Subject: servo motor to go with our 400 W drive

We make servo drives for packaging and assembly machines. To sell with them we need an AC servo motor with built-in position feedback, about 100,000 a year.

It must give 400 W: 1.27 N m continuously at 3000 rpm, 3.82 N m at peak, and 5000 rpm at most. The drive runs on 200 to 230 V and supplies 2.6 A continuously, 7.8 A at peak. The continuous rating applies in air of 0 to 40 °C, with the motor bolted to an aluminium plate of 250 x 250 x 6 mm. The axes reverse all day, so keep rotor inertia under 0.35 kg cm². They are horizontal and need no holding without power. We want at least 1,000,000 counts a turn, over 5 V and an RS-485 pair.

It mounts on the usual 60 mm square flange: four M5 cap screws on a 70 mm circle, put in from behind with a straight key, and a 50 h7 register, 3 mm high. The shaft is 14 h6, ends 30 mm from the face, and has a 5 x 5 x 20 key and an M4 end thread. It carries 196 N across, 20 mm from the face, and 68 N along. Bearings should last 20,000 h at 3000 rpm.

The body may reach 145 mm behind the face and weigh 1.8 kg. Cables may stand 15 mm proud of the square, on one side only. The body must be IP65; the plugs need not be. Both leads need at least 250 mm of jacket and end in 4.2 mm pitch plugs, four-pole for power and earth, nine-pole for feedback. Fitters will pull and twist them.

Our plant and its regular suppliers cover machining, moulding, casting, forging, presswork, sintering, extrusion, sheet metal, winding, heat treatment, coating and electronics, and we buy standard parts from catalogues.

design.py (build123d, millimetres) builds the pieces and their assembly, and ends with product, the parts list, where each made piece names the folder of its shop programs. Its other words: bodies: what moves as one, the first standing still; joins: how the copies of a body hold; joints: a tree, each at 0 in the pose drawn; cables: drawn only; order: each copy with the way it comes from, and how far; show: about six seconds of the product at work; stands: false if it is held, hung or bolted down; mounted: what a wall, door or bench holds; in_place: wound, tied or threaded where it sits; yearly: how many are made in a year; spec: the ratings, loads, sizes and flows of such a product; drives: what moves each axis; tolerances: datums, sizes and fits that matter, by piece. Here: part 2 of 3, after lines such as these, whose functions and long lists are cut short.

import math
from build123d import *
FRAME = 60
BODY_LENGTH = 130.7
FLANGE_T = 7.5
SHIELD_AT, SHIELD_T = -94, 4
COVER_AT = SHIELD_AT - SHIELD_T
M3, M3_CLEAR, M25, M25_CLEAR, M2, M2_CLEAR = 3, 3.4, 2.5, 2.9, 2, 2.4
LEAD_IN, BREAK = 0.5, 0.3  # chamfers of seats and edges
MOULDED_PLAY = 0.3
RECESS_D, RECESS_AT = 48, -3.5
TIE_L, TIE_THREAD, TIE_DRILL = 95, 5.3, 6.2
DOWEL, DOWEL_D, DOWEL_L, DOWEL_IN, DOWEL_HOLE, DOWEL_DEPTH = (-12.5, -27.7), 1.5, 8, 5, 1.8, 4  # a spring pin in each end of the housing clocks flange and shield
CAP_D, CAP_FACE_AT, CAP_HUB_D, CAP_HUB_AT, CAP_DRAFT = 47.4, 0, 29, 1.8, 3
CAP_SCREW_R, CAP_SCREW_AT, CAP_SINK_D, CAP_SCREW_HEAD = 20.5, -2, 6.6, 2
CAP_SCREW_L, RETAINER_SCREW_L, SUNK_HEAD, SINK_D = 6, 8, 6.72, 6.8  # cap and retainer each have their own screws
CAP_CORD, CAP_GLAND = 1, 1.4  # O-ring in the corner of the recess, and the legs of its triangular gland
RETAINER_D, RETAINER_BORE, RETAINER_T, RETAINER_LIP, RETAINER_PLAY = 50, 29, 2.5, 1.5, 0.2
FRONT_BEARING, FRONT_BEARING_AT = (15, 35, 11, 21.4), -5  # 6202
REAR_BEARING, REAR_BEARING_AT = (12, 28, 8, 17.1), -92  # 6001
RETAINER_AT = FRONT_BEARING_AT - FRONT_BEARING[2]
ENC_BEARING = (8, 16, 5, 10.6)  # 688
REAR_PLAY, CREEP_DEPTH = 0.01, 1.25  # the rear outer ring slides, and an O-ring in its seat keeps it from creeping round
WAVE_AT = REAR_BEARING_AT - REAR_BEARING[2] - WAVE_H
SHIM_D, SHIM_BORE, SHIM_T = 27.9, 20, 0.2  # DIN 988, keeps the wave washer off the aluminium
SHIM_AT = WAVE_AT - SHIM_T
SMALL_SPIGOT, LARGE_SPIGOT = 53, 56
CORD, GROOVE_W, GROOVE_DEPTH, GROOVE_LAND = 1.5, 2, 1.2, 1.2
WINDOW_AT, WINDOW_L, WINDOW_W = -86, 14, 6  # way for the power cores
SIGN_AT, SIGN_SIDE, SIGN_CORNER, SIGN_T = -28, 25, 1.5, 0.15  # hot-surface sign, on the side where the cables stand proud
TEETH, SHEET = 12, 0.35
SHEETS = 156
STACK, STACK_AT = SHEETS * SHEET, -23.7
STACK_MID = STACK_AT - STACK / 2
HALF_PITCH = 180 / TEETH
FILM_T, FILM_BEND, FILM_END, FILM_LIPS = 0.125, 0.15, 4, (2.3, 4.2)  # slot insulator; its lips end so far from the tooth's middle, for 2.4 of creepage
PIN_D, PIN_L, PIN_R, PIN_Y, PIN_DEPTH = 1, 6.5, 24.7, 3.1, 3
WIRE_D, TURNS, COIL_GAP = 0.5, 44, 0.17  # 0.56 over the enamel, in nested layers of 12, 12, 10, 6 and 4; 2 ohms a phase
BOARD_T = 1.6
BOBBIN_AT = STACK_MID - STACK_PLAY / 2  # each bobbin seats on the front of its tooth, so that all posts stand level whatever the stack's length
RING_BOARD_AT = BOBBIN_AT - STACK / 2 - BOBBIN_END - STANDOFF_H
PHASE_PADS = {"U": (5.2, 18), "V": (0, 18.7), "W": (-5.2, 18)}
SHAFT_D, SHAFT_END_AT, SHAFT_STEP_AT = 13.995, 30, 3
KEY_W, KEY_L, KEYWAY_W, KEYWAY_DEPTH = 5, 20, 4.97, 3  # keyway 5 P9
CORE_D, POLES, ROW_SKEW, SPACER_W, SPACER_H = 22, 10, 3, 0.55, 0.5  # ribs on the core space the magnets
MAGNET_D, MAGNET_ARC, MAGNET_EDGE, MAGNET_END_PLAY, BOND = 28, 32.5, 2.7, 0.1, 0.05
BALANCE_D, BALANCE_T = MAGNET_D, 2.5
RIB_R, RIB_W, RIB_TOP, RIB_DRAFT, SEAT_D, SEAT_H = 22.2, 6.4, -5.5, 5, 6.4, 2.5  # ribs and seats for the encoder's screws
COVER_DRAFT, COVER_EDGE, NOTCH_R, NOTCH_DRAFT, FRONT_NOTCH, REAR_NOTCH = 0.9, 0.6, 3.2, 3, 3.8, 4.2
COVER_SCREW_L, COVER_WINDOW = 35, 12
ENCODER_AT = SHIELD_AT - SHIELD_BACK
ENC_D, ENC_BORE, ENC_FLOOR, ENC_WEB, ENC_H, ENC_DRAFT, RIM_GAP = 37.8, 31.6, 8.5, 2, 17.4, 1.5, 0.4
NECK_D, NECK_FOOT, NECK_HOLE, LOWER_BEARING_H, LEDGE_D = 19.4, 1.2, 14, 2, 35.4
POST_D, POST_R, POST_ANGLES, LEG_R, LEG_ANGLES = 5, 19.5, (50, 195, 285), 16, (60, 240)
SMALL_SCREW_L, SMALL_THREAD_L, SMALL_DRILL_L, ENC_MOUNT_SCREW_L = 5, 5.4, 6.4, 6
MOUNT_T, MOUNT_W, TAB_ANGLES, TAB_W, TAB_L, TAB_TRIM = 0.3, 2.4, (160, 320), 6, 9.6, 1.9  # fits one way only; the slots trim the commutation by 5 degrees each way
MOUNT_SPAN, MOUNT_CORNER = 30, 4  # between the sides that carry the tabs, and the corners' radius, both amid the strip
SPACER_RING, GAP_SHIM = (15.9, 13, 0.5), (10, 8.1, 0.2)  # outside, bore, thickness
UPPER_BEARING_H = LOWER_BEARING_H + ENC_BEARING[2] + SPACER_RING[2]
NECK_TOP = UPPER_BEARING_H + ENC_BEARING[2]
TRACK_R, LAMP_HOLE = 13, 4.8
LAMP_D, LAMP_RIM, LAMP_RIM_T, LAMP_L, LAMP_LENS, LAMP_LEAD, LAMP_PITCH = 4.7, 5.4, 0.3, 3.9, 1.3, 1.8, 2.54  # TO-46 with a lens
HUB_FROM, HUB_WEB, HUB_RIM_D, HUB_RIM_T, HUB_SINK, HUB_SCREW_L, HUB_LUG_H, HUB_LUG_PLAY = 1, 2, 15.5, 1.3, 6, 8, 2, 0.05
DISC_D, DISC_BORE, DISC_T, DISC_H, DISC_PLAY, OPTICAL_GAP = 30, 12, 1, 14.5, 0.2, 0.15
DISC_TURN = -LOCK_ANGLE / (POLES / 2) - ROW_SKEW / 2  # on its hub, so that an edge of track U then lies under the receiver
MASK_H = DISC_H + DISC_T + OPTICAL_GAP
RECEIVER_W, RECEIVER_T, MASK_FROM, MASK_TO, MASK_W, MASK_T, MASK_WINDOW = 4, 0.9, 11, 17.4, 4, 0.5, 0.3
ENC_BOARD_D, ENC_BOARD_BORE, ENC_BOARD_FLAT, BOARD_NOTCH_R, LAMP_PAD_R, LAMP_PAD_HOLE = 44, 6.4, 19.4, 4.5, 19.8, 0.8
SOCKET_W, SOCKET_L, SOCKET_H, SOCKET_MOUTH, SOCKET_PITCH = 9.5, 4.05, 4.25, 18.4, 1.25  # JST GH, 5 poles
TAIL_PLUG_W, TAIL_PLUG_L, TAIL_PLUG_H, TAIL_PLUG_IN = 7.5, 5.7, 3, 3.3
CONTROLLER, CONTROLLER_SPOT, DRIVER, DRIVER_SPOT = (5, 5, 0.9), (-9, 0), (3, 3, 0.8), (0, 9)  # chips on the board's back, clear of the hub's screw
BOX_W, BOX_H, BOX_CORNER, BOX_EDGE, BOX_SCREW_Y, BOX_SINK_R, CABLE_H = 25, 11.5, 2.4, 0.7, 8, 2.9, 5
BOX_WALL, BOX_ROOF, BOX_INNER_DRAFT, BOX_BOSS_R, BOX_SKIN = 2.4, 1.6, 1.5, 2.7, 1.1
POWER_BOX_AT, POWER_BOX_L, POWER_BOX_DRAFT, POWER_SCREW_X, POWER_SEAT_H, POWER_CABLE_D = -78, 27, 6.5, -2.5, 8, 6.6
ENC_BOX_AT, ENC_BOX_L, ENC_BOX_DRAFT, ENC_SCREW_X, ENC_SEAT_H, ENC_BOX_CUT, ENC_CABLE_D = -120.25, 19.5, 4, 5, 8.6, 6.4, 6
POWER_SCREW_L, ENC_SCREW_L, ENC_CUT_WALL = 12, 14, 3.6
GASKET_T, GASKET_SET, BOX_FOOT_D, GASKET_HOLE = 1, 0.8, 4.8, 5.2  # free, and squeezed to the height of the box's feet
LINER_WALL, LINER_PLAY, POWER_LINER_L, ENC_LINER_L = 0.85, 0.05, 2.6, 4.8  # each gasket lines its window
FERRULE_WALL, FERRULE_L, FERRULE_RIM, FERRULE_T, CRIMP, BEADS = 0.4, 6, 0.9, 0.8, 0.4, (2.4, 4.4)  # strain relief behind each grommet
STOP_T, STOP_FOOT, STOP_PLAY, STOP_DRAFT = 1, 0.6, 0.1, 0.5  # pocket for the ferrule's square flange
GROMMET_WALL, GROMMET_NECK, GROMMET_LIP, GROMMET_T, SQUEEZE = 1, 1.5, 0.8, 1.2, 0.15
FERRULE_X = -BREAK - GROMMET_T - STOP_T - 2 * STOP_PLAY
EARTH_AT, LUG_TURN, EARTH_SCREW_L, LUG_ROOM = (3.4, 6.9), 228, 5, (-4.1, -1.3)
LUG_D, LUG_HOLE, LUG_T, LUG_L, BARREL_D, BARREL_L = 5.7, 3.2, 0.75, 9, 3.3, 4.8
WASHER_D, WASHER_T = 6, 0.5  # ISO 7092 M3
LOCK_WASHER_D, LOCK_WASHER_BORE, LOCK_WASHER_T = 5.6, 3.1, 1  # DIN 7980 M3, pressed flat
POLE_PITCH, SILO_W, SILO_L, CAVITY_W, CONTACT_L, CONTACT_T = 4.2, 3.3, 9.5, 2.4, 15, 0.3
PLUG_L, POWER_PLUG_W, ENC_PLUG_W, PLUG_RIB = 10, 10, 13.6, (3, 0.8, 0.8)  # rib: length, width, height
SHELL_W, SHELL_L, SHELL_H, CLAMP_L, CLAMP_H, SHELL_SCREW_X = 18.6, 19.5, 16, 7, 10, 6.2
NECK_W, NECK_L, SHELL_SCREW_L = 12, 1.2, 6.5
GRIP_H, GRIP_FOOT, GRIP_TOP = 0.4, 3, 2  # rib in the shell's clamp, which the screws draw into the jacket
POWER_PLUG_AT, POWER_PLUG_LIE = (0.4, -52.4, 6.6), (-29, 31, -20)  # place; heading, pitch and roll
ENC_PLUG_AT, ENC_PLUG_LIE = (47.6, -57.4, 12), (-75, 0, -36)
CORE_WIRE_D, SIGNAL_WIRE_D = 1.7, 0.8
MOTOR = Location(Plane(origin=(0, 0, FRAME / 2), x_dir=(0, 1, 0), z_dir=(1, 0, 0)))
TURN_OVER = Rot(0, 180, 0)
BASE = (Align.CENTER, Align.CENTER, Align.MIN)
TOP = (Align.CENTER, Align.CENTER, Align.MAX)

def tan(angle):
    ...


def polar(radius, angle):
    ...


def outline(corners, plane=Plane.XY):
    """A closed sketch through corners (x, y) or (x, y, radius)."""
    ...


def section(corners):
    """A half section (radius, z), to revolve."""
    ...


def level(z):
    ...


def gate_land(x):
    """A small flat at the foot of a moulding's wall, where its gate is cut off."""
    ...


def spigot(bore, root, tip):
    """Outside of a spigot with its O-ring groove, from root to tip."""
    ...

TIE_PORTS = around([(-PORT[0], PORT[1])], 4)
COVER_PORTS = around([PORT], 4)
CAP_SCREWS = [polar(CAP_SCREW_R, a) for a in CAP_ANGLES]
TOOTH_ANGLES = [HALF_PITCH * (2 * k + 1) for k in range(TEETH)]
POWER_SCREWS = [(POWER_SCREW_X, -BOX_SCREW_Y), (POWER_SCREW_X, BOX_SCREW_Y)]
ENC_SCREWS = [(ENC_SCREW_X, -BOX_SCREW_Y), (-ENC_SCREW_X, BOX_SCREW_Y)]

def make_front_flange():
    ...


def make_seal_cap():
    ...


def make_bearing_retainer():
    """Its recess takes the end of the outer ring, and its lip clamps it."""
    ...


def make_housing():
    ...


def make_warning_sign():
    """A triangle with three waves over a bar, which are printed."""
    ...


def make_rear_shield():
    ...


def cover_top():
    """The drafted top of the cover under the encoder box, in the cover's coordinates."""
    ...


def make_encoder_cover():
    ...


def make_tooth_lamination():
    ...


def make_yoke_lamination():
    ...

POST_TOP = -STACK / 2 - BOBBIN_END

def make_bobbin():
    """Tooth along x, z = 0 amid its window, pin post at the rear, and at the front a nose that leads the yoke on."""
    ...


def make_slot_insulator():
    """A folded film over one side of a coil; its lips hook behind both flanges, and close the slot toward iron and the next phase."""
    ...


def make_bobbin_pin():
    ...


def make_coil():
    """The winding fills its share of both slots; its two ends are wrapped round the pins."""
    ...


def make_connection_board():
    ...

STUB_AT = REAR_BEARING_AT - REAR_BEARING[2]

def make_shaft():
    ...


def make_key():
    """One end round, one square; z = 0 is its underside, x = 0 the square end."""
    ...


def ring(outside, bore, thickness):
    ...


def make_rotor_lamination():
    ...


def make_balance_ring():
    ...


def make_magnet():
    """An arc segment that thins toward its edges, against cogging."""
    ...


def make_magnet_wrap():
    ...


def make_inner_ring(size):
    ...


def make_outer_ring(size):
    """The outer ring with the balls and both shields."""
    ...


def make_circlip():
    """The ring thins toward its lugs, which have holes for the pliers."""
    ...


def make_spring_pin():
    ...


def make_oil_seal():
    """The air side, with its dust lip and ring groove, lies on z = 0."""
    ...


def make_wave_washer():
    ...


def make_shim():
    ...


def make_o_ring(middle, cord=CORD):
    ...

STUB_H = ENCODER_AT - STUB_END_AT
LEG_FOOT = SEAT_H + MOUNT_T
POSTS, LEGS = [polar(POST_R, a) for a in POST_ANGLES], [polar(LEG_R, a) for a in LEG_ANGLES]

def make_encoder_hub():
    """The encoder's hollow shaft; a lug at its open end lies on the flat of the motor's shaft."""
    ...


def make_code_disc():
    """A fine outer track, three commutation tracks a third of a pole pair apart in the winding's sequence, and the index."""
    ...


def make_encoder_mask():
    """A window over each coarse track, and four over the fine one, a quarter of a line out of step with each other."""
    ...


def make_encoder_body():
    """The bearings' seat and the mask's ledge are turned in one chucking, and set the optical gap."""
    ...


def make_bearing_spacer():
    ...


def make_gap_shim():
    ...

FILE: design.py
def mount_outline():
    """A thin frame whose straight sides bend, with two eyes for the encoder's legs and two tabs for the shield."""
    with BuildSketch() as sketch:
        for edge, mode in ((MOUNT_W, Mode.ADD), (-MOUNT_W, Mode.SUBTRACT)):
            RectangleRounded(2 * LEG_R + edge, MOUNT_SPAN + edge, MOUNT_CORNER + edge / 2, rotation=LEG_ANGLES[0], mode=mode)
        with Locations(*LEGS):
            Circle(POST_D / 2)
        with Locations(*[Rot(0, 0, a) * Pos(RIB_R, 0) for a in TAB_ANGLES]):
            Rectangle(RIB_R - MOUNT_SPAN / 2, POST_D, align=(Align.MAX, Align.CENTER))
            RectangleRounded(TAB_W, TAB_L, 1.3)
        roots = [v for v in sketch.vertices() if math.hypot(v.X, v.Y) < RIB_R - TAB_W / 2 + 0.2]
        fillet([v for v in roots if any(math.dist((v.X, v.Y), p) < POST_D for p in LEGS + [polar(RIB_R - TAB_W / 2, a) for a in TAB_ANGLES])], 0.8)
    return sketch.sketch


def mount_slots():
    """Both ends of each tab's slot."""
    return [[(Rot(0, 0, a) * Pos(RIB_R, y)).position for y in (-TAB_TRIM, TAB_TRIM)] for a in TAB_ANGLES]


def make_encoder_mount():
    """Stiff against turning, soft along and across the shaft, so that the motor's lengths, heat and run-out don't reach the optics or their bearings."""
    with BuildPart() as mount:
        with BuildSketch():
            add(mount_outline())
            with Locations(*LEGS):
                Circle((M2 + 0.2) / 2, mode=Mode.SUBTRACT)
            for start, end in mount_slots():
                SlotCenterPoint((start + end) / 2, end, M3_CLEAR, mode=Mode.SUBTRACT)
        extrude(amount=MOUNT_T)
    return mount.part


def make_encoder_lamp():
    """z = 0 is the top of its rim."""
    can, rim = LAMP_D / 2, LAMP_RIM / 2
    with BuildPart() as lamp:
        revolve(section([(0, -LAMP_RIM_T), (rim, -LAMP_RIM_T), (rim, 0), (can, 0), (can, LAMP_L), (can - BREAK, LAMP_L), (can - BREAK, LAMP_L + LAMP_LENS, 1.2), (0, LAMP_L + LAMP_LENS)]), Axis.Z)
        with Locations((0, -LAMP_PITCH / 2, -LAMP_RIM_T), (0, LAMP_PITCH / 2, -LAMP_RIM_T)):
            Box(0.5, 0.5, LAMP_LEAD, align=TOP)
    return lamp.part


def make_photodiode_array():
    with BuildPart() as chip:
        Box(RECEIVER_W, RECEIVER_W, RECEIVER_T, align=TOP)
    return chip.part


def make_chip(size):
    with BuildPart() as chip:
        Box(*size, align=BASE)
    return chip.part


def encoder_board_outline():
    """Open over the hub's screw, notched over the mount's screws, and cut flat at the socket."""
    with BuildSketch() as sketch:
        Circle(ENC_BOARD_D / 2)
        Circle(ENC_BOARD_BORE / 2, mode=Mode.SUBTRACT)
        with Locations(*[polar(RIB_R - TAB_W / 2 + BOARD_NOTCH_R, a) for a in TAB_ANGLES]):
            Circle(BOARD_NOTCH_R, mode=Mode.SUBTRACT)
        split(bisect_by=Plane.ZX.offset(ENC_BOARD_FLAT), keep=Keep.BOTTOM)
    return sketch.sketch


def make_encoder_board():
    with BuildPart() as board:
        extrude(encoder_board_outline(), BOARD_T)
        with Locations(*POSTS):
            Hole(M2_CLEAR / 2)
        with Locations((LAMP_PAD_R, -LAMP_PITCH / 2), (LAMP_PAD_R, LAMP_PITCH / 2)):
            Hole(LAMP_PAD_HOLE / 2)
    return board.part


def make_board_socket():
    """The mouth lies on y = 0 and faces +y; the plug's latch catches in the roof."""
    with BuildPart() as socket:
        Box(SOCKET_W, SOCKET_L, SOCKET_H, align=(Align.CENTER, Align.MAX, Align.MIN))
        with Locations((0, 0, SOCKET_H / 2)):
            Box(TAIL_PLUG_W + 0.1, 2 * TAIL_PLUG_IN, TAIL_PLUG_H + 0.1, mode=Mode.SUBTRACT)
        with Locations((0, -TAIL_PLUG_IN / 2, SOCKET_H)):
            Box(3.2, 1.3, 2, mode=Mode.SUBTRACT)
    return socket.part


def make_board_plug():
    """In the socket's coordinates."""
    roof, catch = (SOCKET_H + TAIL_PLUG_H) / 2, 0.6 - TAIL_PLUG_IN / 2
    with BuildPart() as plug:
        with Locations((0, -TAIL_PLUG_IN, SOCKET_H / 2)):
            Box(TAIL_PLUG_W, TAIL_PLUG_L, TAIL_PLUG_H, align=(Align.CENTER, Align.MIN, Align.CENTER))
        extrude(outline([(catch, roof), (catch, roof + 0.4), (catch - 1.2, roof)], Plane.YZ), 1.5, both=True)
        with Locations((0, TAIL_PLUG_L - TAIL_PLUG_IN, SOCKET_H / 2)), GridLocations(SOCKET_PITCH, 0, 5, 1):
            Box(0.9, 4, 1.2, mode=Mode.SUBTRACT)
    return plug.part


# ---------------------------------------------------------------- cable boxes


def power_box_corners(inset=0):
    x, y, r = POWER_BOX_L / 2 - inset, BOX_W / 2 - inset, 0.8 if inset else BOX_CORNER
    return [(x, -y, r), (x, y, r), (-x, y, r), (-x, -y, r)]


def encoder_box_corners(inset=0):
    x, y, r = ENC_BOX_L / 2 - inset, BOX_W / 2 - inset, 0.8 if inset else BOX_CORNER
    cut = ENC_BOX_CUT + (ENC_CUT_WALL * math.sqrt(2) - 2 * inset if inset else 0)
    return [(x, -y, r), (x, y - cut, r), (x - cut, y, r), (-x, y, r), (-x, -y, r)]


# Where each cable leaves its box: on the wall's inner face, x pointing out
POWER_EXIT = Pos(POWER_BOX_L / 2 - BOX_WALL, 0, 0)
ENC_EXIT = Pos((ENC_BOX_L - ENC_BOX_CUT) / 2, (BOX_W - ENC_BOX_CUT) / 2, 0) * Rot(0, 0, 45) * Pos(-ENC_CUT_WALL, 0, 0)


def arch(radius, x, foot=0):
    """An arch round the cable, across the wall at x."""
    spread = radius + (CABLE_H - foot) * tan(3)
    with BuildSketch(Plane.YZ.offset(x)) as sketch:
        with BuildLine():
            crown = ThreePointArc((radius, CABLE_H), (0, CABLE_H + radius), (-radius, CABLE_H))
            Polyline(crown @ 1, (-spread, foot), (spread, foot), crown @ 0)
        make_face()
    return sketch.sketch


def box_nooks(screws, radius, z, corner):
    """A nook round each screw, open to the side wall, or to the corner."""
    with BuildSketch(level(z)) as nooks:
        for x, y in screws:
            reach = 2 * BOX_SINK_R
            with Locations((x + corner * math.copysign(reach, x), y + math.copysign(reach, y))):
                if corner:
                    RectangleRounded(2 * (radius + reach), 2 * (radius + reach), radius)
                else:
                    SlotCenterToCenter(2 * reach, 2 * radius, rotation=90)
    return nooks.sketch


def box_outside(corners, draft):
    with BuildPart() as outside:
        extrude(outline(corners()), BOX_H, taper=draft)
        fillet(outside.edges().group_by(Axis.Z)[-1], BOX_EDGE)
    return outside.part


def box_room(corners, screws, seat, corner):
    """The inside of a box, less its screw bosses."""
    with BuildPart() as room:
        extrude(outline(corners(BOX_WALL)), BOX_H - BOX_ROOF, taper=BOX_INNER_DRAFT)
        extrude(box_nooks(screws, BOX_BOSS_R, 0, corner), BOX_H, taper=-1, mode=Mode.SUBTRACT)
        extrude(box_nooks(screws, BOX_SINK_R + BOX_SKIN, seat - BOX_ROOF, corner), BOX_H, taper=-1, mode=Mode.SUBTRACT)
    return room.part


def cable_stop(corners, way_out, cable):
    """A forked cross wall with a pocket behind it: the ferrule's square flange can't be pulled, pushed or turned."""
    side, slot, height = cable + 2 * (FERRULE_RIM + STOP_PLAY), FERRULE_T + 2 * STOP_PLAY, BOX_H - BOX_ROOF - STOP_FOOT
    middle = way_out * Pos(FERRULE_X - FERRULE_T / 2, 0)
    with BuildPart() as stop:
        with BuildSketch(level(STOP_FOOT)), Locations(middle):
            Rectangle(slot + 2 * STOP_T, side + 3 * STOP_T)
            with Locations(((slot + STOP_T) / 2, 0)):
                Rectangle(STOP_T, BOX_W)
        extrude(amount=height + BOX_ROOF / 2, taper=-STOP_DRAFT)
        with BuildSketch(level(STOP_FOOT + height)), Locations(middle):
            Rectangle(slot, side)
        extrude(amount=-height, taper=-STOP_DRAFT, mode=Mode.SUBTRACT)
        for radius, way in ((cable / 2, 1), (cable / 2 + FERRULE_WALL, -1)):
            extrude(middle * arch(radius + STOP_PLAY, 0), 2 * STOP_T, dir=way_out.x_axis.direction * way, mode=Mode.SUBTRACT)
        extrude(outline(corners(BOX_WALL - LEAD_IN)), BOX_H, mode=Mode.INTERSECT)
    return stop.part


def cable_box(corners, draft, screws, seat, corner, way_out, cable):
    with BuildPart() as box:
        add(box_outside(corners, draft))
        add(gate_land(corners()[-1][0]))
        add(box_room(corners, screws, seat, corner), mode=Mode.SUBTRACT)
        add(cable_stop(corners, way_out, cable))
        extrude(box_nooks(screws, BOX_SINK_R, seat, corner), BOX_H, taper=-2, mode=Mode.SUBTRACT)
        extrude(way_out * arch(cable / 2 + GROMMET_WALL, BOX_W / 4), BOX_W / 4 + LEAD_IN, dir=way_out.x_axis.direction * -1, mode=Mode.SUBTRACT)
        with Locations(*[(x, y, -GASKET_SET) for x, y in screws]):
            Cylinder(BOX_FOOT_D / 2, GASKET_SET, align=BASE)
            Cone(M25_CLEAR / 2 + 0.08, M25_CLEAR / 2, seat + GASKET_SET, align=BASE, mode=Mode.SUBTRACT)
    return box.part


def make_power_box():
    return cable_box(power_box_corners, POWER_BOX_DRAFT, POWER_SCREWS, POWER_SEAT_H, False, POWER_EXIT, POWER_CABLE_D)


def make_encoder_box():
    return cable_box(encoder_box_corners, ENC_BOX_DRAFT, ENC_SCREWS, ENC_SEAT_H, True, ENC_EXIT, ENC_CABLE_D)


def gasket(corners, screws, window, liner):
    """A flat seal with a liner that hangs into the window."""
    with BuildPart() as part:
        extrude(outline(corners()), GASKET_T)
        extrude(offset(window, -LINER_PLAY, mode=Mode.PRIVATE), -liner)
        extrude(offset(window, -LINER_PLAY - LINER_WALL, mode=Mode.PRIVATE), liner, both=True, mode=Mode.SUBTRACT)
        with Locations(*screws):
            Hole(GASKET_HOLE / 2)
    return part.part


def make_power_gasket():
    """It is open round the earth lug."""
    (x0, y0), x1, y1 = LUG_ROOM, EARTH_AT[0] + WASHER_D / 2 + BREAK, BOX_W / 2 - BOX_WALL
    with BuildSketch() as window:
        with Locations((WINDOW_AT - POWER_BOX_AT, 0)):
            SlotOverall(WINDOW_L, WINDOW_W, rotation=90)
    with BuildPart() as part:
        add(gasket(power_box_corners, POWER_SCREWS, window.sketch, POWER_LINER_L))
        extrude(outline([(x0, y0, 1), (x1, y0, 1), (x1, y1, 1), (x0, y1, 1)]), GASKET_T, mode=Mode.SUBTRACT)
    return part.part


def make_encoder_gasket():
    with BuildSketch() as window:
        Circle(COVER_WINDOW / 2)
    return gasket(encoder_box_corners, ENC_SCREWS, window.sketch, ENC_LINER_L)


def make_ferrule(cable):
    """Two beads are crimped into the jacket; its square flange lies on z = 0."""
    bore, side = cable / 2, cable + 2 * FERRULE_RIM
    inside = [(bore, 0), *(p for z in BEADS for p in ((bore, z - 0.7), (bore - CRIMP, z - 0.2), (bore - CRIMP, z + 0.2), (bore, z + 0.7))), (bore, FERRULE_L)]
    with BuildPart() as ferrule:
        with BuildSketch():
            RectangleRounded(side, side, BREAK)
            Circle(bore, mode=Mode.SUBTRACT)
        extrude(amount=FERRULE_T)
        revolve(section(inside + [(r + FERRULE_WALL, z) for r, z in inside[::-1]]), Axis.Z)
    return ferrule.part


def grommet(cable):
    """Its neck fills the box's arch, its lip lies behind the wall, and the box's screws squeeze it onto the cable."""
    neck = cable / 2 + GROMMET_WALL + SQUEEZE
    with BuildPart() as part:
        extrude(arch(neck, -BREAK), GROMMET_NECK + BREAK, dir=(1, 0, 0))
        extrude(arch(min(neck + GROMMET_LIP, BOX_H - BOX_ROOF - CABLE_H + SQUEEZE), -BREAK), GROMMET_T, dir=(-1, 0, 0))
        with Locations(Plane.YZ), Locations((0, CABLE_H)):
            Hole(cable / 2 - SQUEEZE)
    return part.part


def make_power_grommet():
    return grommet(POWER_CABLE_D)


def make_encoder_grommet():
    return grommet(ENC_CABLE_D)


# ---------------------------------------------------------------- plugs, lug and screws


def poles(count):
    return [(POLE_PITCH * (i - (count - 1) / 2), POLE_PITCH * (j - (count - 1) / 2)) for j in range(count) for i in range(count)]


def plug_housing(count, width, latch_w):
    """A square block with a silo for each pole and a rocking latch underneath."""
    side = -width / 2
    with BuildPart() as plug:
        Box(width, width, PLUG_L, align=BASE)
        with BuildSketch(level(PLUG_L)):
            with Locations(*poles(count)):
                RectangleRounded(SILO_W, SILO_W, 0.4)
        extrude(amount=SILO_L)
        with BuildSketch():
            with Locations(*poles(count)):
                Rectangle(CAVITY_W, CAVITY_W)
        extrude(amount=PLUG_L + SILO_L, mode=Mode.SUBTRACT)
        with Locations((0, side, PLUG_L - 3)):
            Box(latch_w / 2, 2.4, 1.6, align=(Align.CENTER, Align.MAX, Align.CENTER))
        extrude(outline([(side - 2.2, 2), (side - 3.6, 2), (side - 3.3, PLUG_L + 5), (side - 2.6, PLUG_L + 5), (side - 1, PLUG_L + 3), (side - 2.2, PLUG_L + 3)], Plane.YZ),
                latch_w / 2, both=True)
    return plug.part


def make_power_plug():
    with BuildPart() as plug:
        add(plug_housing(2, POWER_PLUG_W, 4.4))
        with BuildSketch():
            Rectangle(POWER_PLUG_W + 1.6, POWER_PLUG_W + 1.2)
            Rectangle(POWER_PLUG_W, POWER_PLUG_W, mode=Mode.SUBTRACT)
        extrude(amount=1.2)
    return plug.part


def make_encoder_plug():
    """The shell's halves close round the neck and collar at its back."""
    neck, top, (length, width, height) = NECK_W - MOULDED_PLAY, ENC_PLUG_W / 2, PLUG_RIB
    with BuildPart() as plug:
        add(plug_housing(3, ENC_PLUG_W, 4))
        for x in (-POLE_PITCH / 2, POLE_PITCH / 2):
            extrude(outline([(top, PLUG_L - length), (top + height, PLUG_L), (top, PLUG_L)], Plane.YZ.offset(x)), width / 2, both=True)
        Box(neck, neck, NECK_L, align=TOP)
        with Locations((0, 0, -NECK_L)):
            Box(ENC_PLUG_W + 1, neck, NECK_L, align=TOP)
        with Locations(*poles(3)):
            Box(CAVITY_W, CAVITY_W, 2 * NECK_L, align=TOP, mode=Mode.SUBTRACT)
    return plug.part


def make_plug_contact():
    with BuildPart() as contact:
        with BuildSketch():
            Rectangle(CAVITY_W, CAVITY_W)
            Rectangle(CAVITY_W - 2 * CONTACT_T, CAVITY_W - 2 * CONTACT_T, mode=Mode.SUBTRACT)
        extrude(amount=CONTACT_L)
    return contact.part


SHELL_SCREW_Z, SHELL_SEAT = CLAMP_L / 2 - SHELL_L, CLAMP_H / 2 - 2


def make_shell_half():
    """One of two like halves, y > 0: a screw goes down through one side, and the other half's screw ends in the other."""
    clamp, top, bore = CLAMP_L - SHELL_L, SHELL_H / 2, ENC_CABLE_D / 2
    grip = [(bore, -GRIP_FOOT / 2), (bore - GRIP_H, -GRIP_TOP / 2), (bore - GRIP_H, GRIP_TOP / 2), (bore, GRIP_FOOT / 2)]
    with BuildPart() as shell:
        extrude(outline([(0, -SHELL_L), (CLAMP_H / 2, -SHELL_L), (CLAMP_H / 2, clamp), (CLAMP_H / 2 - 1.3, clamp), (top, -3.5), (top - 0.8, -3.5), (top - 0.8, 0), (0, 0)], Plane.YZ),
                SHELL_W / 2, both=True)
        with Locations((0, top - 1, -2.8)):
            Box(ENC_PLUG_W - 2, 1.4, 1.4, align=(Align.CENTER, Align.MIN, Align.MIN))
        with BuildSketch(Plane.ZX.offset(CLAMP_H / 2)):
            with Locations((SHELL_SCREW_Z, 0)), GridLocations(0, 2.2, 1, 3):
                Rectangle(CLAMP_L / 2, 1)
        extrude(amount=LEAD_IN)
        extrude(outline([(0, clamp), (ENC_CABLE_D / 2, clamp), (NECK_W / 2, -3), (NECK_W / 2, 0), (0, 0)], Plane.YZ), NECK_W / 2, both=True, mode=Mode.SUBTRACT)
        with Locations((0, 0, -NECK_L)):
            Box(ENC_PLUG_W + 1.2, NECK_W, NECK_L + 0.1, align=TOP, mode=Mode.SUBTRACT)
        revolve(section([(0, -SHELL_L), (bore, -SHELL_L), *((r, SHELL_SCREW_Z + z) for r, z in grip), (bore, 0), (0, 0)]), Axis.Z, mode=Mode.SUBTRACT)
        with BuildSketch(Plane.ZX.offset(SHELL_SEAT)):
            with Locations((SHELL_SCREW_Z, -SHELL_SCREW_X), (SHELL_SCREW_Z, SHELL_SCREW_X)):
                Circle(2.4)
            with Locations((SHELL_SCREW_Z, -SHELL_SCREW_X)):
                Circle(1.7, mode=Mode.SUBTRACT)
        extrude(amount=CLAMP_H, mode=Mode.SUBTRACT)
        with BuildSketch(Plane.ZX):
            with Locations((SHELL_SCREW_Z, -SHELL_SCREW_X)):
                Circle(1.1)
            with Locations((SHELL_SCREW_Z, SHELL_SCREW_X)):
                Circle(1.2)
        extrude(amount=CLAMP_H / 2 - LEAD_IN, mode=Mode.SUBTRACT)
    return shell.part


def make_earth_lug():
    with BuildPart() as lug:
        with BuildSketch():
            Circle(LUG_D / 2)
            Rectangle(LUG_L - BARREL_L + 0.6, 0.85 * BARREL_D, align=(Align.MIN, Align.CENTER))
            Circle(LUG_HOLE / 2, mode=Mode.SUBTRACT)
        extrude(amount=LUG_T)
        with BuildSketch(Plane.YZ.offset(LUG_L - BARREL_L)):
            with Locations((0, BARREL_D / 2)):
                Circle(BARREL_D / 2)
                Circle(BARREL_D / 2 - LUG_T, mode=Mode.SUBTRACT)
        extrude(amount=BARREL_L)
    return lug.part


def make_earth_washer():
    return ring(WASHER_D, LUG_HOLE, WASHER_T)


def make_lock_washer():
    with BuildPart() as washer:
        add(ring(LOCK_WASHER_D, LOCK_WASHER_BORE, LOCK_WASHER_T))
        with Locations(Location((LOCK_WASHER_D / 2, 0, LOCK_WASHER_T / 2), (30, 0, 0))):
            Box(LOCK_WASHER_D / 2, 0.2, 4 * LOCK_WASHER_T, mode=Mode.SUBTRACT)
    return washer.part


PAN_HEADS = {2: (4, 1.6), 2.2: (4.2, 1.8), 2.5: (5, 2.1), 3: (5.6, 2.4)}


def make_pan_screw(d, length, point=0.3):
    head, high = PAN_HEADS[d]
    with BuildPart() as screw:
        revolve(section([(0, high), (head / 2, high, high / 2), (head / 2, 0), (d / 2, 0), (d / 2, point - length), (d / 2 - min(point, 0.4 * d), -length), (0, -length)]), Axis.Z)
        with BuildSketch(level(high)):
            Rectangle(0.55 * head, 0.14 * head)
            Rectangle(0.14 * head, 0.55 * head)
        extrude(amount=-0.55 * high, mode=Mode.SUBTRACT)
    return screw.part


def make_socket_screw(length, high=M3, key=2.5):
    with BuildPart() as screw:
        revolve(section([(0, high), (2.5, high), (2.75, high - BREAK), (2.75, 0), (M3 / 2, 0), (M3 / 2, BREAK - length), (M3 / 2 - BREAK, -length), (0, -length)]), Axis.Z)
        with BuildSketch(level(high)):
            RegularPolygon(key / 2, 6, major_radius=False)
        extrude(amount=-0.6 * high, mode=Mode.SUBTRACT)
    return screw.part


def make_sunk_screw(length):
    """z = 0 is the top of its head."""
    with BuildPart() as screw:
        revolve(section([(0, 0), (SUNK_HEAD / 2, 0), (M3 / 2, (M3 - SUNK_HEAD) / 2), (M3 / 2, BREAK - length), (M3 / 2 - BREAK, -length), (0, -length)]), Axis.Z)
        with BuildSketch():
            RegularPolygon(1, 6, major_radius=False)
        extrude(amount=-1.1, mode=Mode.SUBTRACT)
    return screw.part


# ---------------------------------------------------------------- places


def at(z, x=0, y=0, turn=0):
    """On the motor at station z, facing the shaft's end."""
    return MOTOR * Pos(x, y, z) * Rot(0, 0, turn)


def lying(place, heading, pitch, roll):
    return Pos(*place) * Rot(0, 0, heading) * Rot(0, -pitch, 0) * Rot(roll, 0, 0) * Location(Plane.YZ)


ENCODER = at(ENCODER_AT) * TURN_OVER
RING_BOARD = at(RING_BOARD_AT) * TURN_OVER
SOCKET = ENCODER * Pos(0, SOCKET_MOUTH, ENC_H + BOARD_T)
POWER_SEAT = Pos(POWER_BOX_AT, 0, FRAME)
LUG = POWER_SEAT * Pos(*EARTH_AT) * Rot(0, 0, LUG_TURN)
ENC_SEAT = at(COVER_AT) * Location(cover_top())
POWER_BOX, ENC_BOX = POWER_SEAT * Pos(0, 0, GASKET_SET), ENC_SEAT * Pos(0, 0, GASKET_SET)
POWER_PLUG, ENC_PLUG = lying(POWER_PLUG_AT, *POWER_PLUG_LIE), lying(ENC_PLUG_AT, *ENC_PLUG_LIE)
ENC_POLES = [poles(3)[k] for k in (0, 3, 6, 7, 8)]
CONTACT_FROM = PLUG_L + SILO_L - CONTACT_L - 1
GROOVE_MID = GROOVE_LAND + GROOVE_W / 2
BEHIND_GROMMET = Pos(FERRULE_X, 0, CABLE_H) * Rot(0, -90, 0)
GLAND_MID = CAP_GLAND * (1 - math.sqrt(0.5))
HALVES, COIL_SIDES = (Rot(0, 0, 0), Rot(0, 0, 180)), (Rot(0, 0, 0), Rot(180, 0, 0))
ENC_BEARINGS = [ENCODER * Pos(0, 0, h) for h in (LOWER_BEARING_H, UPPER_BEARING_H)]

if __name__ == "__main__":
    tooth_sheet, yoke_sheet, rotor_sheet = make_tooth_lamination(), make_yoke_lamination(), make_rotor_lamination()
    bobbin, coil, pin, magnet, balance_ring = make_bobbin(), make_coil(), make_bobbin_pin(), make_magnet(), make_balance_ring()
    small_o_ring, contact, shell_half = make_o_ring(SMALL_SPIGOT - CORD), make_plug_contact(), make_shell_half()
    film, dowel, small_inner, small_outer = make_slot_insulator(), make_spring_pin(), make_inner_ring(ENC_BEARING), make_outer_ring(ENC_BEARING)
    cap_screw, retainer_screw = make_socket_screw(CAP_SCREW_L, CAP_SCREW_HEAD, 2), make_sunk_screw(RETAINER_SCREW_L)
    tie_screw, cover_screw = make_pan_screw(M3, TIE_L), make_pan_screw(M3, COVER_SCREW_L)
    encoder_screw, small_screw, shell_screw = make_pan_screw(M3, ENC_MOUNT_SCREW_L), make_pan_screw(M2, SMALL_SCREW_L), make_pan_screw(2.2, SHELL_SCREW_L, 1.7)
    power_screw, box_screw = make_pan_screw(M25, POWER_SCREW_L), make_pan_screw(M25, ENC_SCREW_L)
    sheets = [STACK_AT - SHEET * (k + 1) for k in range(SHEETS)]
    assembly = Compound(children=[
        at(-FLANGE_T) * make_housing(),  # Housing-1
        *[at(z, *DOWEL) * dowel for z in (DOWEL_L - DOWEL_IN - FLANGE_T, SHIELD_AT + DOWEL_IN)],  # Housing pin
        Pos(SIGN_AT, 0, FRAME) * make_warning_sign(),  # Warning sign-1
        at(0) * make_front_flange(),  # Front flange-1
        at(0) * make_seal_cap(),  # Seal cap-1
        at(RECESS_AT + GLAND_MID) * make_o_ring(RECESS_D - 2 * GLAND_MID, CAP_CORD),  # Cap O-ring-1
        at(CAP_HUB_AT) * make_oil_seal(),  # Oil seal-1
        at(RETAINER_AT - RETAINER_LIP) * make_bearing_retainer(),  # Bearing retainer-1
        *[at(RETAINER_AT - RETAINER_LIP + (SINK_D - SUNK_HEAD) / 2, x, y) * TURN_OVER * retainer_screw for x, y in CAP_SCREWS],  # Retainer screw, thread lock
        *[at(CAP_SCREW_AT, x, y) * cap_screw for x, y in CAP_SCREWS],  # Cap screw, thread lock
        at(RETAINER_AT) * make_outer_ring(FRONT_BEARING),  # Front bearing outer ring-1

        at(RETAINER_AT) * make_inner_ring(FRONT_BEARING),  # Front bearing inner ring-1
        at(FRONT_BEARING_AT) * make_circlip(),  # Shaft circlip-1
        at(STUB_AT) * make_outer_ring(REAR_BEARING),  # Rear bearing outer ring-1
        at(STUB_AT) * make_inner_ring(REAR_BEARING),  # Rear bearing inner ring-1
        at(STUB_AT + REAR_BEARING[2] / 2) * make_o_ring(REAR_BEARING[1] + CREEP_DEPTH),  # Bearing O-ring-1
        at(WAVE_AT) * make_wave_washer(),  # Wave washer-1
        at(SHIM_AT) * make_shim(),  # Shim-1
        *[at(z, turn=HALF_PITCH) * yoke_sheet for z in sheets],  # Yoke lamination
        *[at(z, turn=HALF_PITCH) * tooth_sheet for z in sheets],  # Tooth lamination
        *[at(BOBBIN_AT, turn=a) * bobbin for a in TOOTH_ANGLES],  # Bobbin
        *[at(BOBBIN_AT, turn=a) * coil for a in TOOTH_ANGLES],  # Stator coil
        *[at(BOBBIN_AT, turn=a) * side * film for a in TOOTH_ANGLES for side in COIL_SIDES],  # Slot insulator
        *[at(BOBBIN_AT, turn=a) * Pos(PIN_R, y, POST_TOP + PIN_DEPTH) * pin for a in TOOTH_ANGLES for y in (-PIN_Y, PIN_Y)],  # Bobbin pin
        RING_BOARD * make_connection_board(),  # Connection board-1
        at(0) * make_shaft(),  # Shaft-1
        Pos(SHAFT_END_AT, 0, FRAME / 2 + round(SHAFT_D) / 2 - KEYWAY_DEPTH) * make_key(),  # Key-1
        *[at(z, turn=ROW_SKEW * (2 * k // SHEETS)) * rotor_sheet for k, z in enumerate(sheets)],  # Rotor lamination
        *[at(z) * balance_ring for z in (STACK_AT, STACK_AT - STACK - BALANCE_T)],  # Balance ring
        *[at(STACK_MID + MAGNET_END_PLAY - row * STACK / 2, turn=360 * k / POLES + row * ROW_SKEW) * magnet for row in (0, 1) for k in range(POLES)],  # Rotor magnet
        at(STACK_AT - STACK - BALANCE_T) * make_magnet_wrap(),  # Magnet wrap-1
        at(SHIELD_AT) * make_rear_shield(),  # Rear shield-1
        *[at(z - GROOVE_MID) * small_o_ring for z in (-FLANGE_T, COVER_AT)],  # Small O-ring
        at(SHIELD_AT + GROOVE_MID) * make_o_ring(LARGE_SPIGOT - CORD),  # Large O-ring-1
        *[at(COVER_AT, x, y) * TURN_OVER * tie_screw for x, y in TIE_PORTS],  # Tie screw, thread lock
        LUG * make_earth_lug(),  # Earth lug-1
        LUG * Pos(0, 0, LUG_T) * make_earth_washer(),  # Earth washer-1
        LUG * Pos(0, 0, LUG_T + WASHER_T) * make_lock_washer(),  # Earth lock washer-1
        LUG * Pos(0, 0, LUG_T + WASHER_T + LOCK_WASHER_T) * make_pan_screw(M3, EARTH_SCREW_L),  # Earth screw-1
        ENCODER * make_encoder_body(),  # Encoder body-1
        ENCODER * Pos(0, 0, SEAT_H) * make_encoder_mount(),  # Encoder spring mount-1
        *[ENCODER * Pos(x, y, SEAT_H) * TURN_OVER * small_screw for x, y in LEGS],  # Mount screw, thread lock
        *[ENCODER * Pos(*polar(RIB_R, a), LEG_FOOT) * encoder_screw for a in TAB_ANGLES],  # Encoder screw, thread lock
        *[place * small_outer for place in ENC_BEARINGS],  # Encoder bearing outer ring
        *[place * small_inner for place in ENC_BEARINGS],  # Encoder bearing inner ring
        ENCODER * Pos(0, 0, UPPER_BEARING_H - SPACER_RING[2]) * make_bearing_spacer(),  # Encoder bearing spacer-1
        ENCODER * Pos(0, 0, NECK_TOP) * make_gap_shim(),  # Gap shim-1
        ENCODER * Pos(TRACK_R, 0, ENC_FLOOR) * make_encoder_lamp(),  # Encoder LED-1
        ENCODER * make_encoder_hub(),  # Encoder hub-1
        ENCODER * Pos(0, 0, DISC_H) * Rot(0, 0, DISC_TURN) * make_code_disc(),  # Encoder disc-1
        ENCODER * Pos(0, 0, MASK_H) * make_encoder_mask(),  # Encoder mask-1
        ENCODER * Pos(0, 0, STUB_H + HUB_WEB) * make_socket_screw(HUB_SCREW_L),  # Hub screw, thread lock-1
        ENCODER * Pos(0, 0, ENC_H) * make_encoder_board(),  # Encoder board-1
        ENCODER * Pos(TRACK_R, 0, ENC_H) * make_photodiode_array(),  # Photodiode array-1
        ENCODER * Pos(*CONTROLLER_SPOT, ENC_H + BOARD_T) * make_chip(CONTROLLER),  # Encoder controller-1
        ENCODER * Pos(*DRIVER_SPOT, ENC_H + BOARD_T) * make_chip(DRIVER),  # Line driver-1
        *[ENCODER * Pos(x, y, ENC_H + BOARD_T) * small_screw for x, y in POSTS],  # Board screw, thread lock
        SOCKET * make_board_socket(),  # Board socket-1
        SOCKET * make_board_plug(),  # Board plug-1
        at(COVER_AT) * make_encoder_cover(),  # Encoder cover-1
        *[at(REAR_NOTCH - BODY_LENGTH, x, y) * TURN_OVER * cover_screw for x, y in COVER_PORTS],  # Cover screw, thread lock
        POWER_SEAT * make_power_gasket(),  # Power box gasket-1
        POWER_BOX * make_power_box(),  # Power box-1
        POWER_BOX * POWER_EXIT * make_power_grommet(),  # Power grommet-1
        POWER_BOX * POWER_EXIT * BEHIND_GROMMET * make_ferrule(POWER_CABLE_D),  # Power strain relief-1
        *[POWER_BOX * Pos(x, y, POWER_SEAT_H) * power_screw for x, y in POWER_SCREWS],  # Power box screw, thread lock
        ENC_SEAT * make_encoder_gasket(),  # Encoder box gasket-1
        ENC_BOX * make_encoder_box(),  # Encoder box-1
        ENC_BOX * ENC_EXIT * make_encoder_grommet(),  # Encoder grommet-1
        ENC_BOX * ENC_EXIT * BEHIND_GROMMET * make_ferrule(ENC_CABLE_D),  # Encoder strain relief-1
        *[ENC_BOX * Pos(x, y, ENC_SEAT_H) * box_screw for x, y in ENC_SCREWS],  # Encoder box screw, thread lock
        POWER_PLUG * make_power_plug(),  # Power plug-1
        *[POWER_PLUG * Pos(x, y, CONTACT_FROM) * contact for x, y in poles(2)],  # Power contact
        ENC_PLUG * make_encoder_plug(),  # Encoder plug-1
        *[ENC_PLUG * Pos(x, y, CONTACT_FROM) * contact for x, y in ENC_POLES],  # Signal contact
        *[ENC_PLUG * half * shell_half for half in HALVES],  # Plug shell
        *[ENC_PLUG * half * Pos(SHELL_SCREW_X, SHELL_SEAT, SHELL_SCREW_Z) * Rot(-90, 0, 0) * shell_screw for half in HALVES],  # Shell screw
    ])


# ---------------------------------------------------------------- leads

FORE, AFT, UP, DOWN = (1, 0, 0), (-1, 0, 0), (0, 0, 1), (0, 0, -1)


def spot(place, x, y, z):
    return (place * Pos(x, y, z)).position


def aim(place, x, y, z):
    return spot(place, x, y, z) - place.position


def lead(d, finish, points, start, end):
    """A cable through points, which leaves along start and arrives along end."""
    points = [Vector(p) for p in points]
    ways = [Vector(start), *((b - a).normalized() + (c - b).normalized() for a, b, c in zip(points, points[1:], points[2:])), Vector(end)]
    tidy = lambda v: [round(c, 3) for c in v]
    return {"d": d, "finish": finish, "through": [["frame", tidy(p), tidy(w.normalized())] for p, w in zip(points, ways)]}


def strand(points, angle):
    """One core of a round bundle that runs through points."""
    side, placed = Vector(AFT), []
    for before, here, after in zip(points[:1] + points, points, points[1:] + points[-1:]):
        way = (after - before).normalized()
        side = (side - way * side.dot(way)).normalized()
        u, v = polar(BUNDLE_R, angle)
        placed.append(here + side * u + way.cross(side) * v)
    return placed


JACKET_IN = FERRULE_L + BREAK - FERRULE_X
POWER_JACKET, ENC_JACKET = POWER_BOX * POWER_EXIT * Pos(-JACKET_IN, 0, CABLE_H), ENC_BOX * ENC_EXIT * Pos(-JACKET_IN, 0, CABLE_H)
POWER_RUN = [(-64.5, 0, 65.8), (-58, -3.5, 65.6), (-54.5, -12, 65.3), (-53, -22, 65), (-55.5, -31, 63.5), (-61.5, -35, 61.5), (-71, -35, 61.5), (-82.5, -34, 63.5), (-96, -33.5, 64.5),
             (-109, -33.5, 64), (-120, -34, 61), (-128.5, -34.5, 55), (-132.5, -35, 46), (-133, -34.5, 35.5), (-131, -34, 24), (-126, -33.5, 14.5), (-117, -31.5, 8), (-105.5, -30, 5),
             (-92, -27.5, 4.5), (-77.5, -25, 4.5), (-62, -23.5, 4.5), (-50, -24.5, 4.5), (-38.5, -27.5, 4.5), (-27, -32, 4.8), (-20, -35.5, 4.8)]
SLEEVE_END, SLEEVE_WAY = Vector(-13.5, -39.3, 4.8), (6, -4, 0)
ENC_RUN = [(-113.4, 9.6, 65), (-111.6, 15, 63.9), (-112.6, 21, 61.8), (-116.5, 27.5, 57), (-121, 33, 50), (-122.5, 36, 37), (-114.5, 36, 19), (-96, 35.5, 7), (-66, 35.5, 3),
           (-32, 36.5, 3), (-2, 34, 3), (10, 26, 4), (21, 15.5, 6), (28, 6.5, 7.5), (34, -4.5, 9), (38.5, -15, 10.5), (41, -25, 11.7)]
CORES = {"U": "red plastic", "V": "white plastic", "W": "black plastic", "PE": "#9acd32 plastic"}
CORE_LAY = {"U": (-0.95, -0.95), "V": (-0.95, 0.95), "W": (0.95, -0.95), "PE": (0.95, 0.95)}
SLEEVE_LAY = {"U": 15, "V": 105, "PE": 195, "W": 285}
# Through the power box; the earth core loops round the phases, so that it is the last to be pulled
CORE_WAYS = {"U": [(-5, -1.2, 4.3)], "V": [(-3.6, 0.6, 6)], "W": [(-4.4, 2.4, 4.7)], "PE": [(-6.3, -4.4, 3.2), (-9.8, -3.4, 6.8), (-8.8, 0.9, 9.4), (-2.9, 3, 8.5)]}
BOX_WAY = [(-0.3, -1.8, -3.6), (-1.7, -2.9, -0.3), (-3.7, -2.6, 3.3)]
LOOP_R, LOOP_END, LOOP_BEND, BUNDLE_R = 23.6, 148, 4.6, 0.75  # a hairpin beside the encoder lets the cover come off far enough for a finger to reach the plug
SIGNALS = {"+5V": "brown plastic", "GND": "blue plastic", "D-": "red plastic", "D+": "white plastic", "SHIELD": "tin"}


def power_cores():
    """Each core from its pad or lug, between the bobbins' pins, into the jacket, and from the sleeve to its contact."""
    cores = []
    for name, pole in zip(("PE", "V", "W", "U"), (0, 2, 1, 3)):
        y, z = CORE_LAY[name]
        to_jacket = [*(spot(POWER_SEAT, *p) for p in CORE_WAYS[name]), spot(POWER_JACKET, 0, y, z)]
        if name == "PE":
            inside = [spot(LUG, LUG_L - 0.6, 0, BARREL_D / 2), *to_jacket]
            cores.append(lead(CORE_WIRE_D, CORES[name], inside, aim(LUG, 1, 0, 0), FORE))
        else:
            x, high = PHASE_PADS[name]
            over = BOARD_T + CORE_WIRE_D / 2
            inside = [spot(RING_BOARD, x, high, over), spot(RING_BOARD, x, PIN_R, over), (WINDOW_AT - 0.8, -0.7 * x, FRAME - 0.5), *to_jacket]
            cores.append(lead(CORE_WIRE_D, CORES[name], inside, UP, FORE))
        y, z = polar(1.35, SLEEVE_LAY[name])
        outside = [SLEEVE_END + Vector(0.6 * y, 0.8 * y, z), spot(POWER_PLUG, *poles(2)[pole], -2), spot(POWER_PLUG, *poles(2)[pole], CONTACT_FROM + 2)]
        cores.append(lead(CORE_WIRE_D, CORES[name], outside, SLEEVE_WAY, aim(POWER_PLUG, 0, 0, 1)))
    return cores


def signal_cores():
    """Each core from the board's plug into the jacket, and from the shell's clamp to its contact."""
    start, window = ENC_H + BOARD_T + SOCKET_H / 2, ENCODER_AT - ENC_BOX_AT
    hairpin = [(118, start), (LOOP_END, start), (LOOP_END + math.degrees(LOOP_BEND / LOOP_R), start - LOOP_BEND), (LOOP_END, start - 2 * LOOP_BEND), (120, window - 2.5), (97, window - 0.5)]
    bundle = [*(spot(ENCODER, *polar(LOOP_R, a), h) for a, h in hairpin), *(spot(ENC_SEAT, *p) for p in BOX_WAY), ENC_JACKET.position]
    cores = []
    for k, (finish, pole) in enumerate(zip(SIGNALS.values(), ENC_POLES)):
        across, lay, bend = SOCKET_PITCH * (k - 2), (180, 252, 108, 324, 36)[k], 3.5 * SIGNAL_WIRE_D
        back = TAIL_PLUG_L - TAIL_PLUG_IN - 0.2
        inside = [spot(SOCKET, across, back, SOCKET_H / 2), spot(SOCKET, across - bend, back + bend, SOCKET_H / 2 + 0.6 * across), *strand(bundle, lay)]
        cores.append(lead(SIGNAL_WIRE_D, finish, inside, UP, aim(ENC_JACKET, 1, 0, 0)))
        outside = [spot(ENC_PLUG, pole[0] / 4, pole[1] / 4, CLAMP_L - SHELL_L + 1), spot(ENC_PLUG, *pole, -1), spot(ENC_PLUG, *pole, CONTACT_FROM + 2)]
        cores.append(lead(SIGNAL_WIRE_D, finish, outside, aim(ENC_PLUG, 0, 0, 1), aim(ENC_PLUG, 0, 0, 1)))
    return cores


def lamp_wires():
    low, bend = ENC_FLOOR - LAMP_RIM_T - LAMP_LEAD + SIGNAL_WIRE_D / 2, 3.3 * SIGNAL_WIRE_D
    return [lead(SIGNAL_WIRE_D, finish, [spot(ENCODER, x, y, z) for x, z in ((TRACK_R + 0.25, low), (LAMP_PAD_R - bend, low), (LAMP_PAD_R, low + bend), (LAMP_PAD_R, ENC_H))],
                 aim(ENCODER, 1, 0, 0), AFT) for y, finish in ((-LAMP_PITCH / 2, "red plastic"), (LAMP_PITCH / 2, "black plastic"))]


# ---------------------------------------------------------------- product


def copies(name, count):
    return [f"{name}-{k + 1}" for k in range(count)]


def put(names, way=None, travel=10):
    names = [names] if isinstance(names, str) else names
    return {"put": names, "from": list(way), "travel": travel} if way else {"put": names}


def stacked(names):
    return [put(names[0]), *(put(name, AFT, 3) for name in names[1:])]


def outward(angle):
    return (0, *polar(1, angle))


def made(folder, material, finish):
    return {"folder": folder, "material": material, "finish": finish}


def bought(name, material, finish, grams, **more):
    return {"bought": name, "material": material, "finish": finish, "grams": grams, **more}


def spigot_sizes(bore, root, tip):
    """Tolerances of a spigot and of its groove's floor."""
    (r, _), (_, near), (floor, _), (_, far) = spigot(bore, root, tip)[:4]
    return [{"at": [r, 0, (far + tip) / 2], "size": "js7", "ra": 1.6}, {"at": [floor, 0, (near + far) / 2], "size": "h9", "ra": 1.6}]


def sealing_screw(head, d, pitch, length, grams):
    """For holes that lead inside."""
    return bought(f"self-sealing screw M{d} x {length}, {head} head, with O-ring", "steel", "blackened steel", grams,
                  threads=[{"male": True, "d": d, "pitch": pitch, "from": [0, 0, 0], "to": [0, 0, -length]}])


YOKES, STARS, CORE_SHEETS = copies("Yoke lamination", SHEETS), copies("Tooth lamination", SHEETS), copies("Rotor lamination", SHEETS)
BOBBINS, COILS, PINS, MAGNETS = copies("Bobbin", TEETH), copies("Stator coil", TEETH), copies("Bobbin pin", 2 * TEETH), copies("Rotor magnet", 2 * POLES)
FRONT_RINGS, REAR_RINGS = ([f"{end} bearing {side} ring-1" for side in ("inner", "outer")] for end in ("Front", "Rear"))
SMALL_INNERS, SMALL_OUTERS = copies("Encoder bearing inner ring", 2), copies("Encoder bearing outer ring", 2)
END_RINGS, FILMS, DOWELS = copies("Balance ring", 2), copies("Slot insulator", 2 * TEETH), copies("Housing pin", 2)
POWER_PLUG_PARTS = ["Power plug-1", *copies("Power contact", 4)]
ENC_PLUG_PARTS = ["Encoder plug-1", *copies("Signal contact", 5)]
SILICON_STEEL, BLACK = "electrical steel M270-35A", "#1d1d1f paint"
POWER_PLUG_NAME = "4-pole receptacle, 4.2 mm pitch, with crimp contacts, 600 V 9 A"
ENC_PLUG_NAME = "9-pole plug, 4.2 mm pitch, with crimp contacts"
BOX_UP = tuple(aim(ENC_BOX, 0, 0, 1))

product = {
    "name": "AC servo motor 400 W, 60 mm flange, with optical encoder",
    "yearly": 100000,
    "pieces": {
        "Housing": made("housing", "aluminium 6063-T6", BLACK),
        "Front flange": made("front_flange", "aluminium A380", "aluminium"),
        "Seal cap": made("seal_cap", "aluminium A380", BLACK),
        "Bearing retainer": made("bearing_retainer", "stainless steel 304", "bright steel"),  # non-magnetic, so that it draws no stray flux from the magnets and coil ends beside it
        "Rear shield": made("rear_shield", "aluminium A380", BLACK),
        "Encoder cover": made("encoder_cover", "aluminium A380", BLACK),
        "Yoke lamination": made("yoke_lamination", SILICON_STEEL, "steel"),
        "Tooth lamination": made("tooth_lamination", SILICON_STEEL, "steel"),
        "Rotor lamination": made("rotor_lamination", SILICON_STEEL, "steel"),
        "Bobbin": made("bobbin", "PBT-GF30 V0", "#e8e2cf plastic"),  # class B, like the slot insulators
        "Connection board": made("connection_board", "FR4", "green"),
        "Shaft": made("shaft", "steel C45", "bright steel"),
        "Balance ring": made("balance_ring", "brass C260", "brass"),
        "Encoder hub": made("encoder_hub", "aluminium 6061-T6", "aluminium"),
        "Encoder body": made("encoder_body", "aluminium A380", "aluminium"),
        "Encoder spring mount": made("encoder_mount", "stainless spring steel 301", "bright steel"),
        "Encoder board": made("encoder_board", "FR4", "green"),
        "Power box": made("power_box", "PA6-GF30 V0", "#242426 plastic"),
        "Encoder box": made("encoder_box", "PA6-GF30 V0", "#242426 plastic"),
        "Power box gasket": made("power_gasket", "rubber NBR", "black rubber"),
        "Encoder box gasket": made("encoder_gasket", "rubber NBR", "black rubber"),
        "Power grommet": made("power_grommet", "rubber NBR", "black rubber"),
        "Encoder grommet": made("encoder_grommet", "rubber NBR", "black rubber"),
        "Stator coil": bought(f"enamelled copper wire {WIRE_D} mm, class 180, {TURNS} turns", "copper", "copper", 10.2),  # only the wire is bought; the maker winds it
        # Only the film is bought, on the reel; the winding line creases it and cuts it to length
        "Slot insulator": bought(f"polyester slot insulation film {FILM_T} x 13, class B, 10 kV", "PET", "#f2f0e6 plastic", 0.14, flexible=True),
        "Bobbin pin": bought(f"terminal pin {PIN_D} x {PIN_L}, tinned brass", "brass", "tin", 0.04),
        "Rotor magnet": bought("sintered NdFeB N48SH arc magnet, nickel plated", "neodymium", "nickel", 4.1),  # magnetised on the rotor, north and south in turn
        "Magnet wrap": bought("glass fibre banding tape, epoxy impregnated", "glass fibre tape", "#d8c98f plastic", 1),  # only the tape is bought; the maker winds and cures it
        "Front bearing inner ring": {"bought": "BEARING 6202"},  # both motor bearings have C3 clearance
        "Front bearing outer ring": {"bought": "BEARING 6202"},
        "Rear bearing inner ring": {"bought": "BEARING 6001"},
        "Rear bearing outer ring": {"bought": "BEARING 6001"},
        "Encoder bearing inner ring": {"bought": "BEARING 688"},
        "Encoder bearing outer ring": {"bought": "BEARING 688"},
        "Encoder bearing spacer": bought("bearing shim 13 x 16 x 0.5", "spring steel", "bright steel", 0.26),
        "Gap shim": bought("bearing shim 8 x 10 x 0.2", "spring steel", "bright steel", 0.04),  # picked in steps of 0.05, for an optical gap of 0.12 to 0.18
        "Shaft circlip": bought("shaft circlip DIN 471 15 x 1, groove 14.3 x 1.1", "spring steel", "blackened spring steel", 0.718, flexible=True),  # spread with pliers
        "Warning sign": bought(f"hot-surface label ISO 7010-W017, triangle of {SIGN_SIDE}, self-adhesive polyester, to 150 C", "PET", "#f2c200 plastic", 0.06),
        "Housing pin": bought("slotted spring pin ISO 8752 1.5 x 8, heavy duty, 1.58 kN", "spring steel", "oiled spring steel", 0.066, flexible=True),
        "Wave washer": bought("wave spring washer for bearing 6001, 27.6 x 23 x 0.3, 40 N", "spring steel", "bright steel", 0.43, flexible=True),
        "Shim": bought(f"shim ring DIN 988 {SHIM_BORE} x 28 x {SHIM_T}", "spring steel", "bright steel", 0.47),
        "Oil seal": bought("rotary shaft seal 15 x 25 x 5, type AS, FKM", "rubber FKM", "#6b3a32 rubber", 3.5),
        "Small O-ring": {"bought": "ORING 50x1.5"},
        "Large O-ring": {"bought": "ORING 53x1.5"},
        "Cap O-ring": {"bought": "ORING 46x1"},
        "Bearing O-ring": {"bought": "ORING 28x1.5"},
        "Key": bought("parallel key DIN6885 AB 5 x 5 x 20, steel C45", "steel C45", "bright steel", 3.8),
        "Encoder disc": bought("chrome-on-glass code disc 30 x 12 x 1, 2500 lines, index, 10-pole commutation tracks", "glass", "clear", 1.5),
        "Encoder mask": bought("chrome-on-glass reticle 6.4 x 4 x 0.5, for the 2500-line disc", "glass", "clear", 0.03),
        "Encoder LED": bought("collimated point-source infrared LED for encoders, TO-46 with lens, +-2 degrees, 850 nm, 1.5 V 20 mA 0.03 W, to 125 C", "steel", "nickel", 0.3),
        "Photodiode array": bought("photodiode array for optical encoders, sine and cosine outputs, QFN-16, 3.3 V, to 125 C", "epoxy", "black plastic", 0.04),
        "Encoder controller": bought("microcontroller with 12-bit converters for sine and cosine, QFN-32, 3.3 V, to 125 C", "epoxy", "black plastic", 0.06),  # divides each line by 512
        "Line driver": bought("RS-485 transceiver, DFN-8, 3.3 V, to 125 C", "epoxy", "black plastic", 0.02),
        "Board socket": bought("JST GH socket SM05B-GHS-TB, 5 poles", "PA9T", "white plastic", 0.2),
        "Board plug": bought("JST GH plug GHR-05V-S with crimp contacts", "PBT", "white plastic", 0.2),
        "Power strain relief": bought(f"crimp ferrule with a square flange for a cable of {POWER_CABLE_D} mm", "brass", "tin", 0.63),
        "Encoder strain relief": bought(f"crimp ferrule with a square flange for a cable of {ENC_CABLE_D} mm", "brass", "tin", 0.56),
        "Earth lug": bought("bare crimp ring terminal M3, 0.5-1.5 mm2", "copper, tinned", "tin", 0.42),
        "Earth washer": bought("small plain washer M3, ISO 7092, 3.2 x 6 x 0.5", "steel", "zinc steel", 0.08),
        "Earth lock washer": bought("spring lock washer M3, DIN 7980, square section, 3.1 x 5.6 x 1", "spring steel", "zinc steel", 0.13),
        "Power plug": bought(POWER_PLUG_NAME, "PA66", "black plastic", 1.3),
        "Power contact": bought(POWER_PLUG_NAME, "brass", "tin", 0.2),
        "Encoder plug": bought(ENC_PLUG_NAME, "PA66", "black plastic", 2.3),
        "Signal contact": bought(ENC_PLUG_NAME, "brass", "tin", 0.2),
        "Plug shell": bought("strain relief half for a 9-pole plug, 4.2 mm pitch", "PA66", "#242426 plastic", 1.7,
                             threads=[{"male": False, "d": 2.2, "pitch": -0.99, "from": [-SHELL_SCREW_X, 0, SHELL_SCREW_Z], "to": [-SHELL_SCREW_X, CLAMP_H / 2 - LEAD_IN, SHELL_SCREW_Z]}]),
        "Shell screw": {"bought": f"TAPPING 2.2x{SHELL_SCREW_L}", "finish": "blackened steel"},
        "Retainer screw, thread lock": {"bought": f"ISO10642 M3x{RETAINER_SCREW_L}", "finish": "blackened steel"},  # tightened to 0.5 N m
        "Cap screw, thread lock": sealing_screw("low socket", M3, 0.5, CAP_SCREW_L, 0.6),  # tightened to 0.5 N m
        "Hub screw, thread lock": {"bought": f"ISO4762 M3x{HUB_SCREW_L}", "finish": "blackened steel"},
        "Tie screw, thread lock": bought(f"motor through screw M3 x {TIE_L}, pan head, cross recess, 8.8", "steel", "blackened steel", 5.6,
                            threads=[{"male": True, "d": M3, "pitch": 0.5, "from": [0, 0, 12 - TIE_L], "to": [0, 0, -TIE_L]}]),  # tightened to 0.5 N m
        "Cover screw, thread lock": {"bought": f"ISO7045 M3x{COVER_SCREW_L}", "finish": "blackened steel"},
        "Earth screw": {"bought": f"ISO7045 M3x{EARTH_SCREW_L}"},
        "Encoder screw, thread lock": {"bought": f"ISO7045 M3x{ENC_MOUNT_SCREW_L}"},
        "Mount screw, thread lock": {"bought": f"ISO7045 M2x{SMALL_SCREW_L}"},
        "Board screw, thread lock": {"bought": f"ISO7045 M2x{SMALL_SCREW_L}"},
        "Power box screw, thread lock": sealing_screw("pan", M25, 0.45, POWER_SCREW_L, 0.6),  # tightened to 0.2 N m
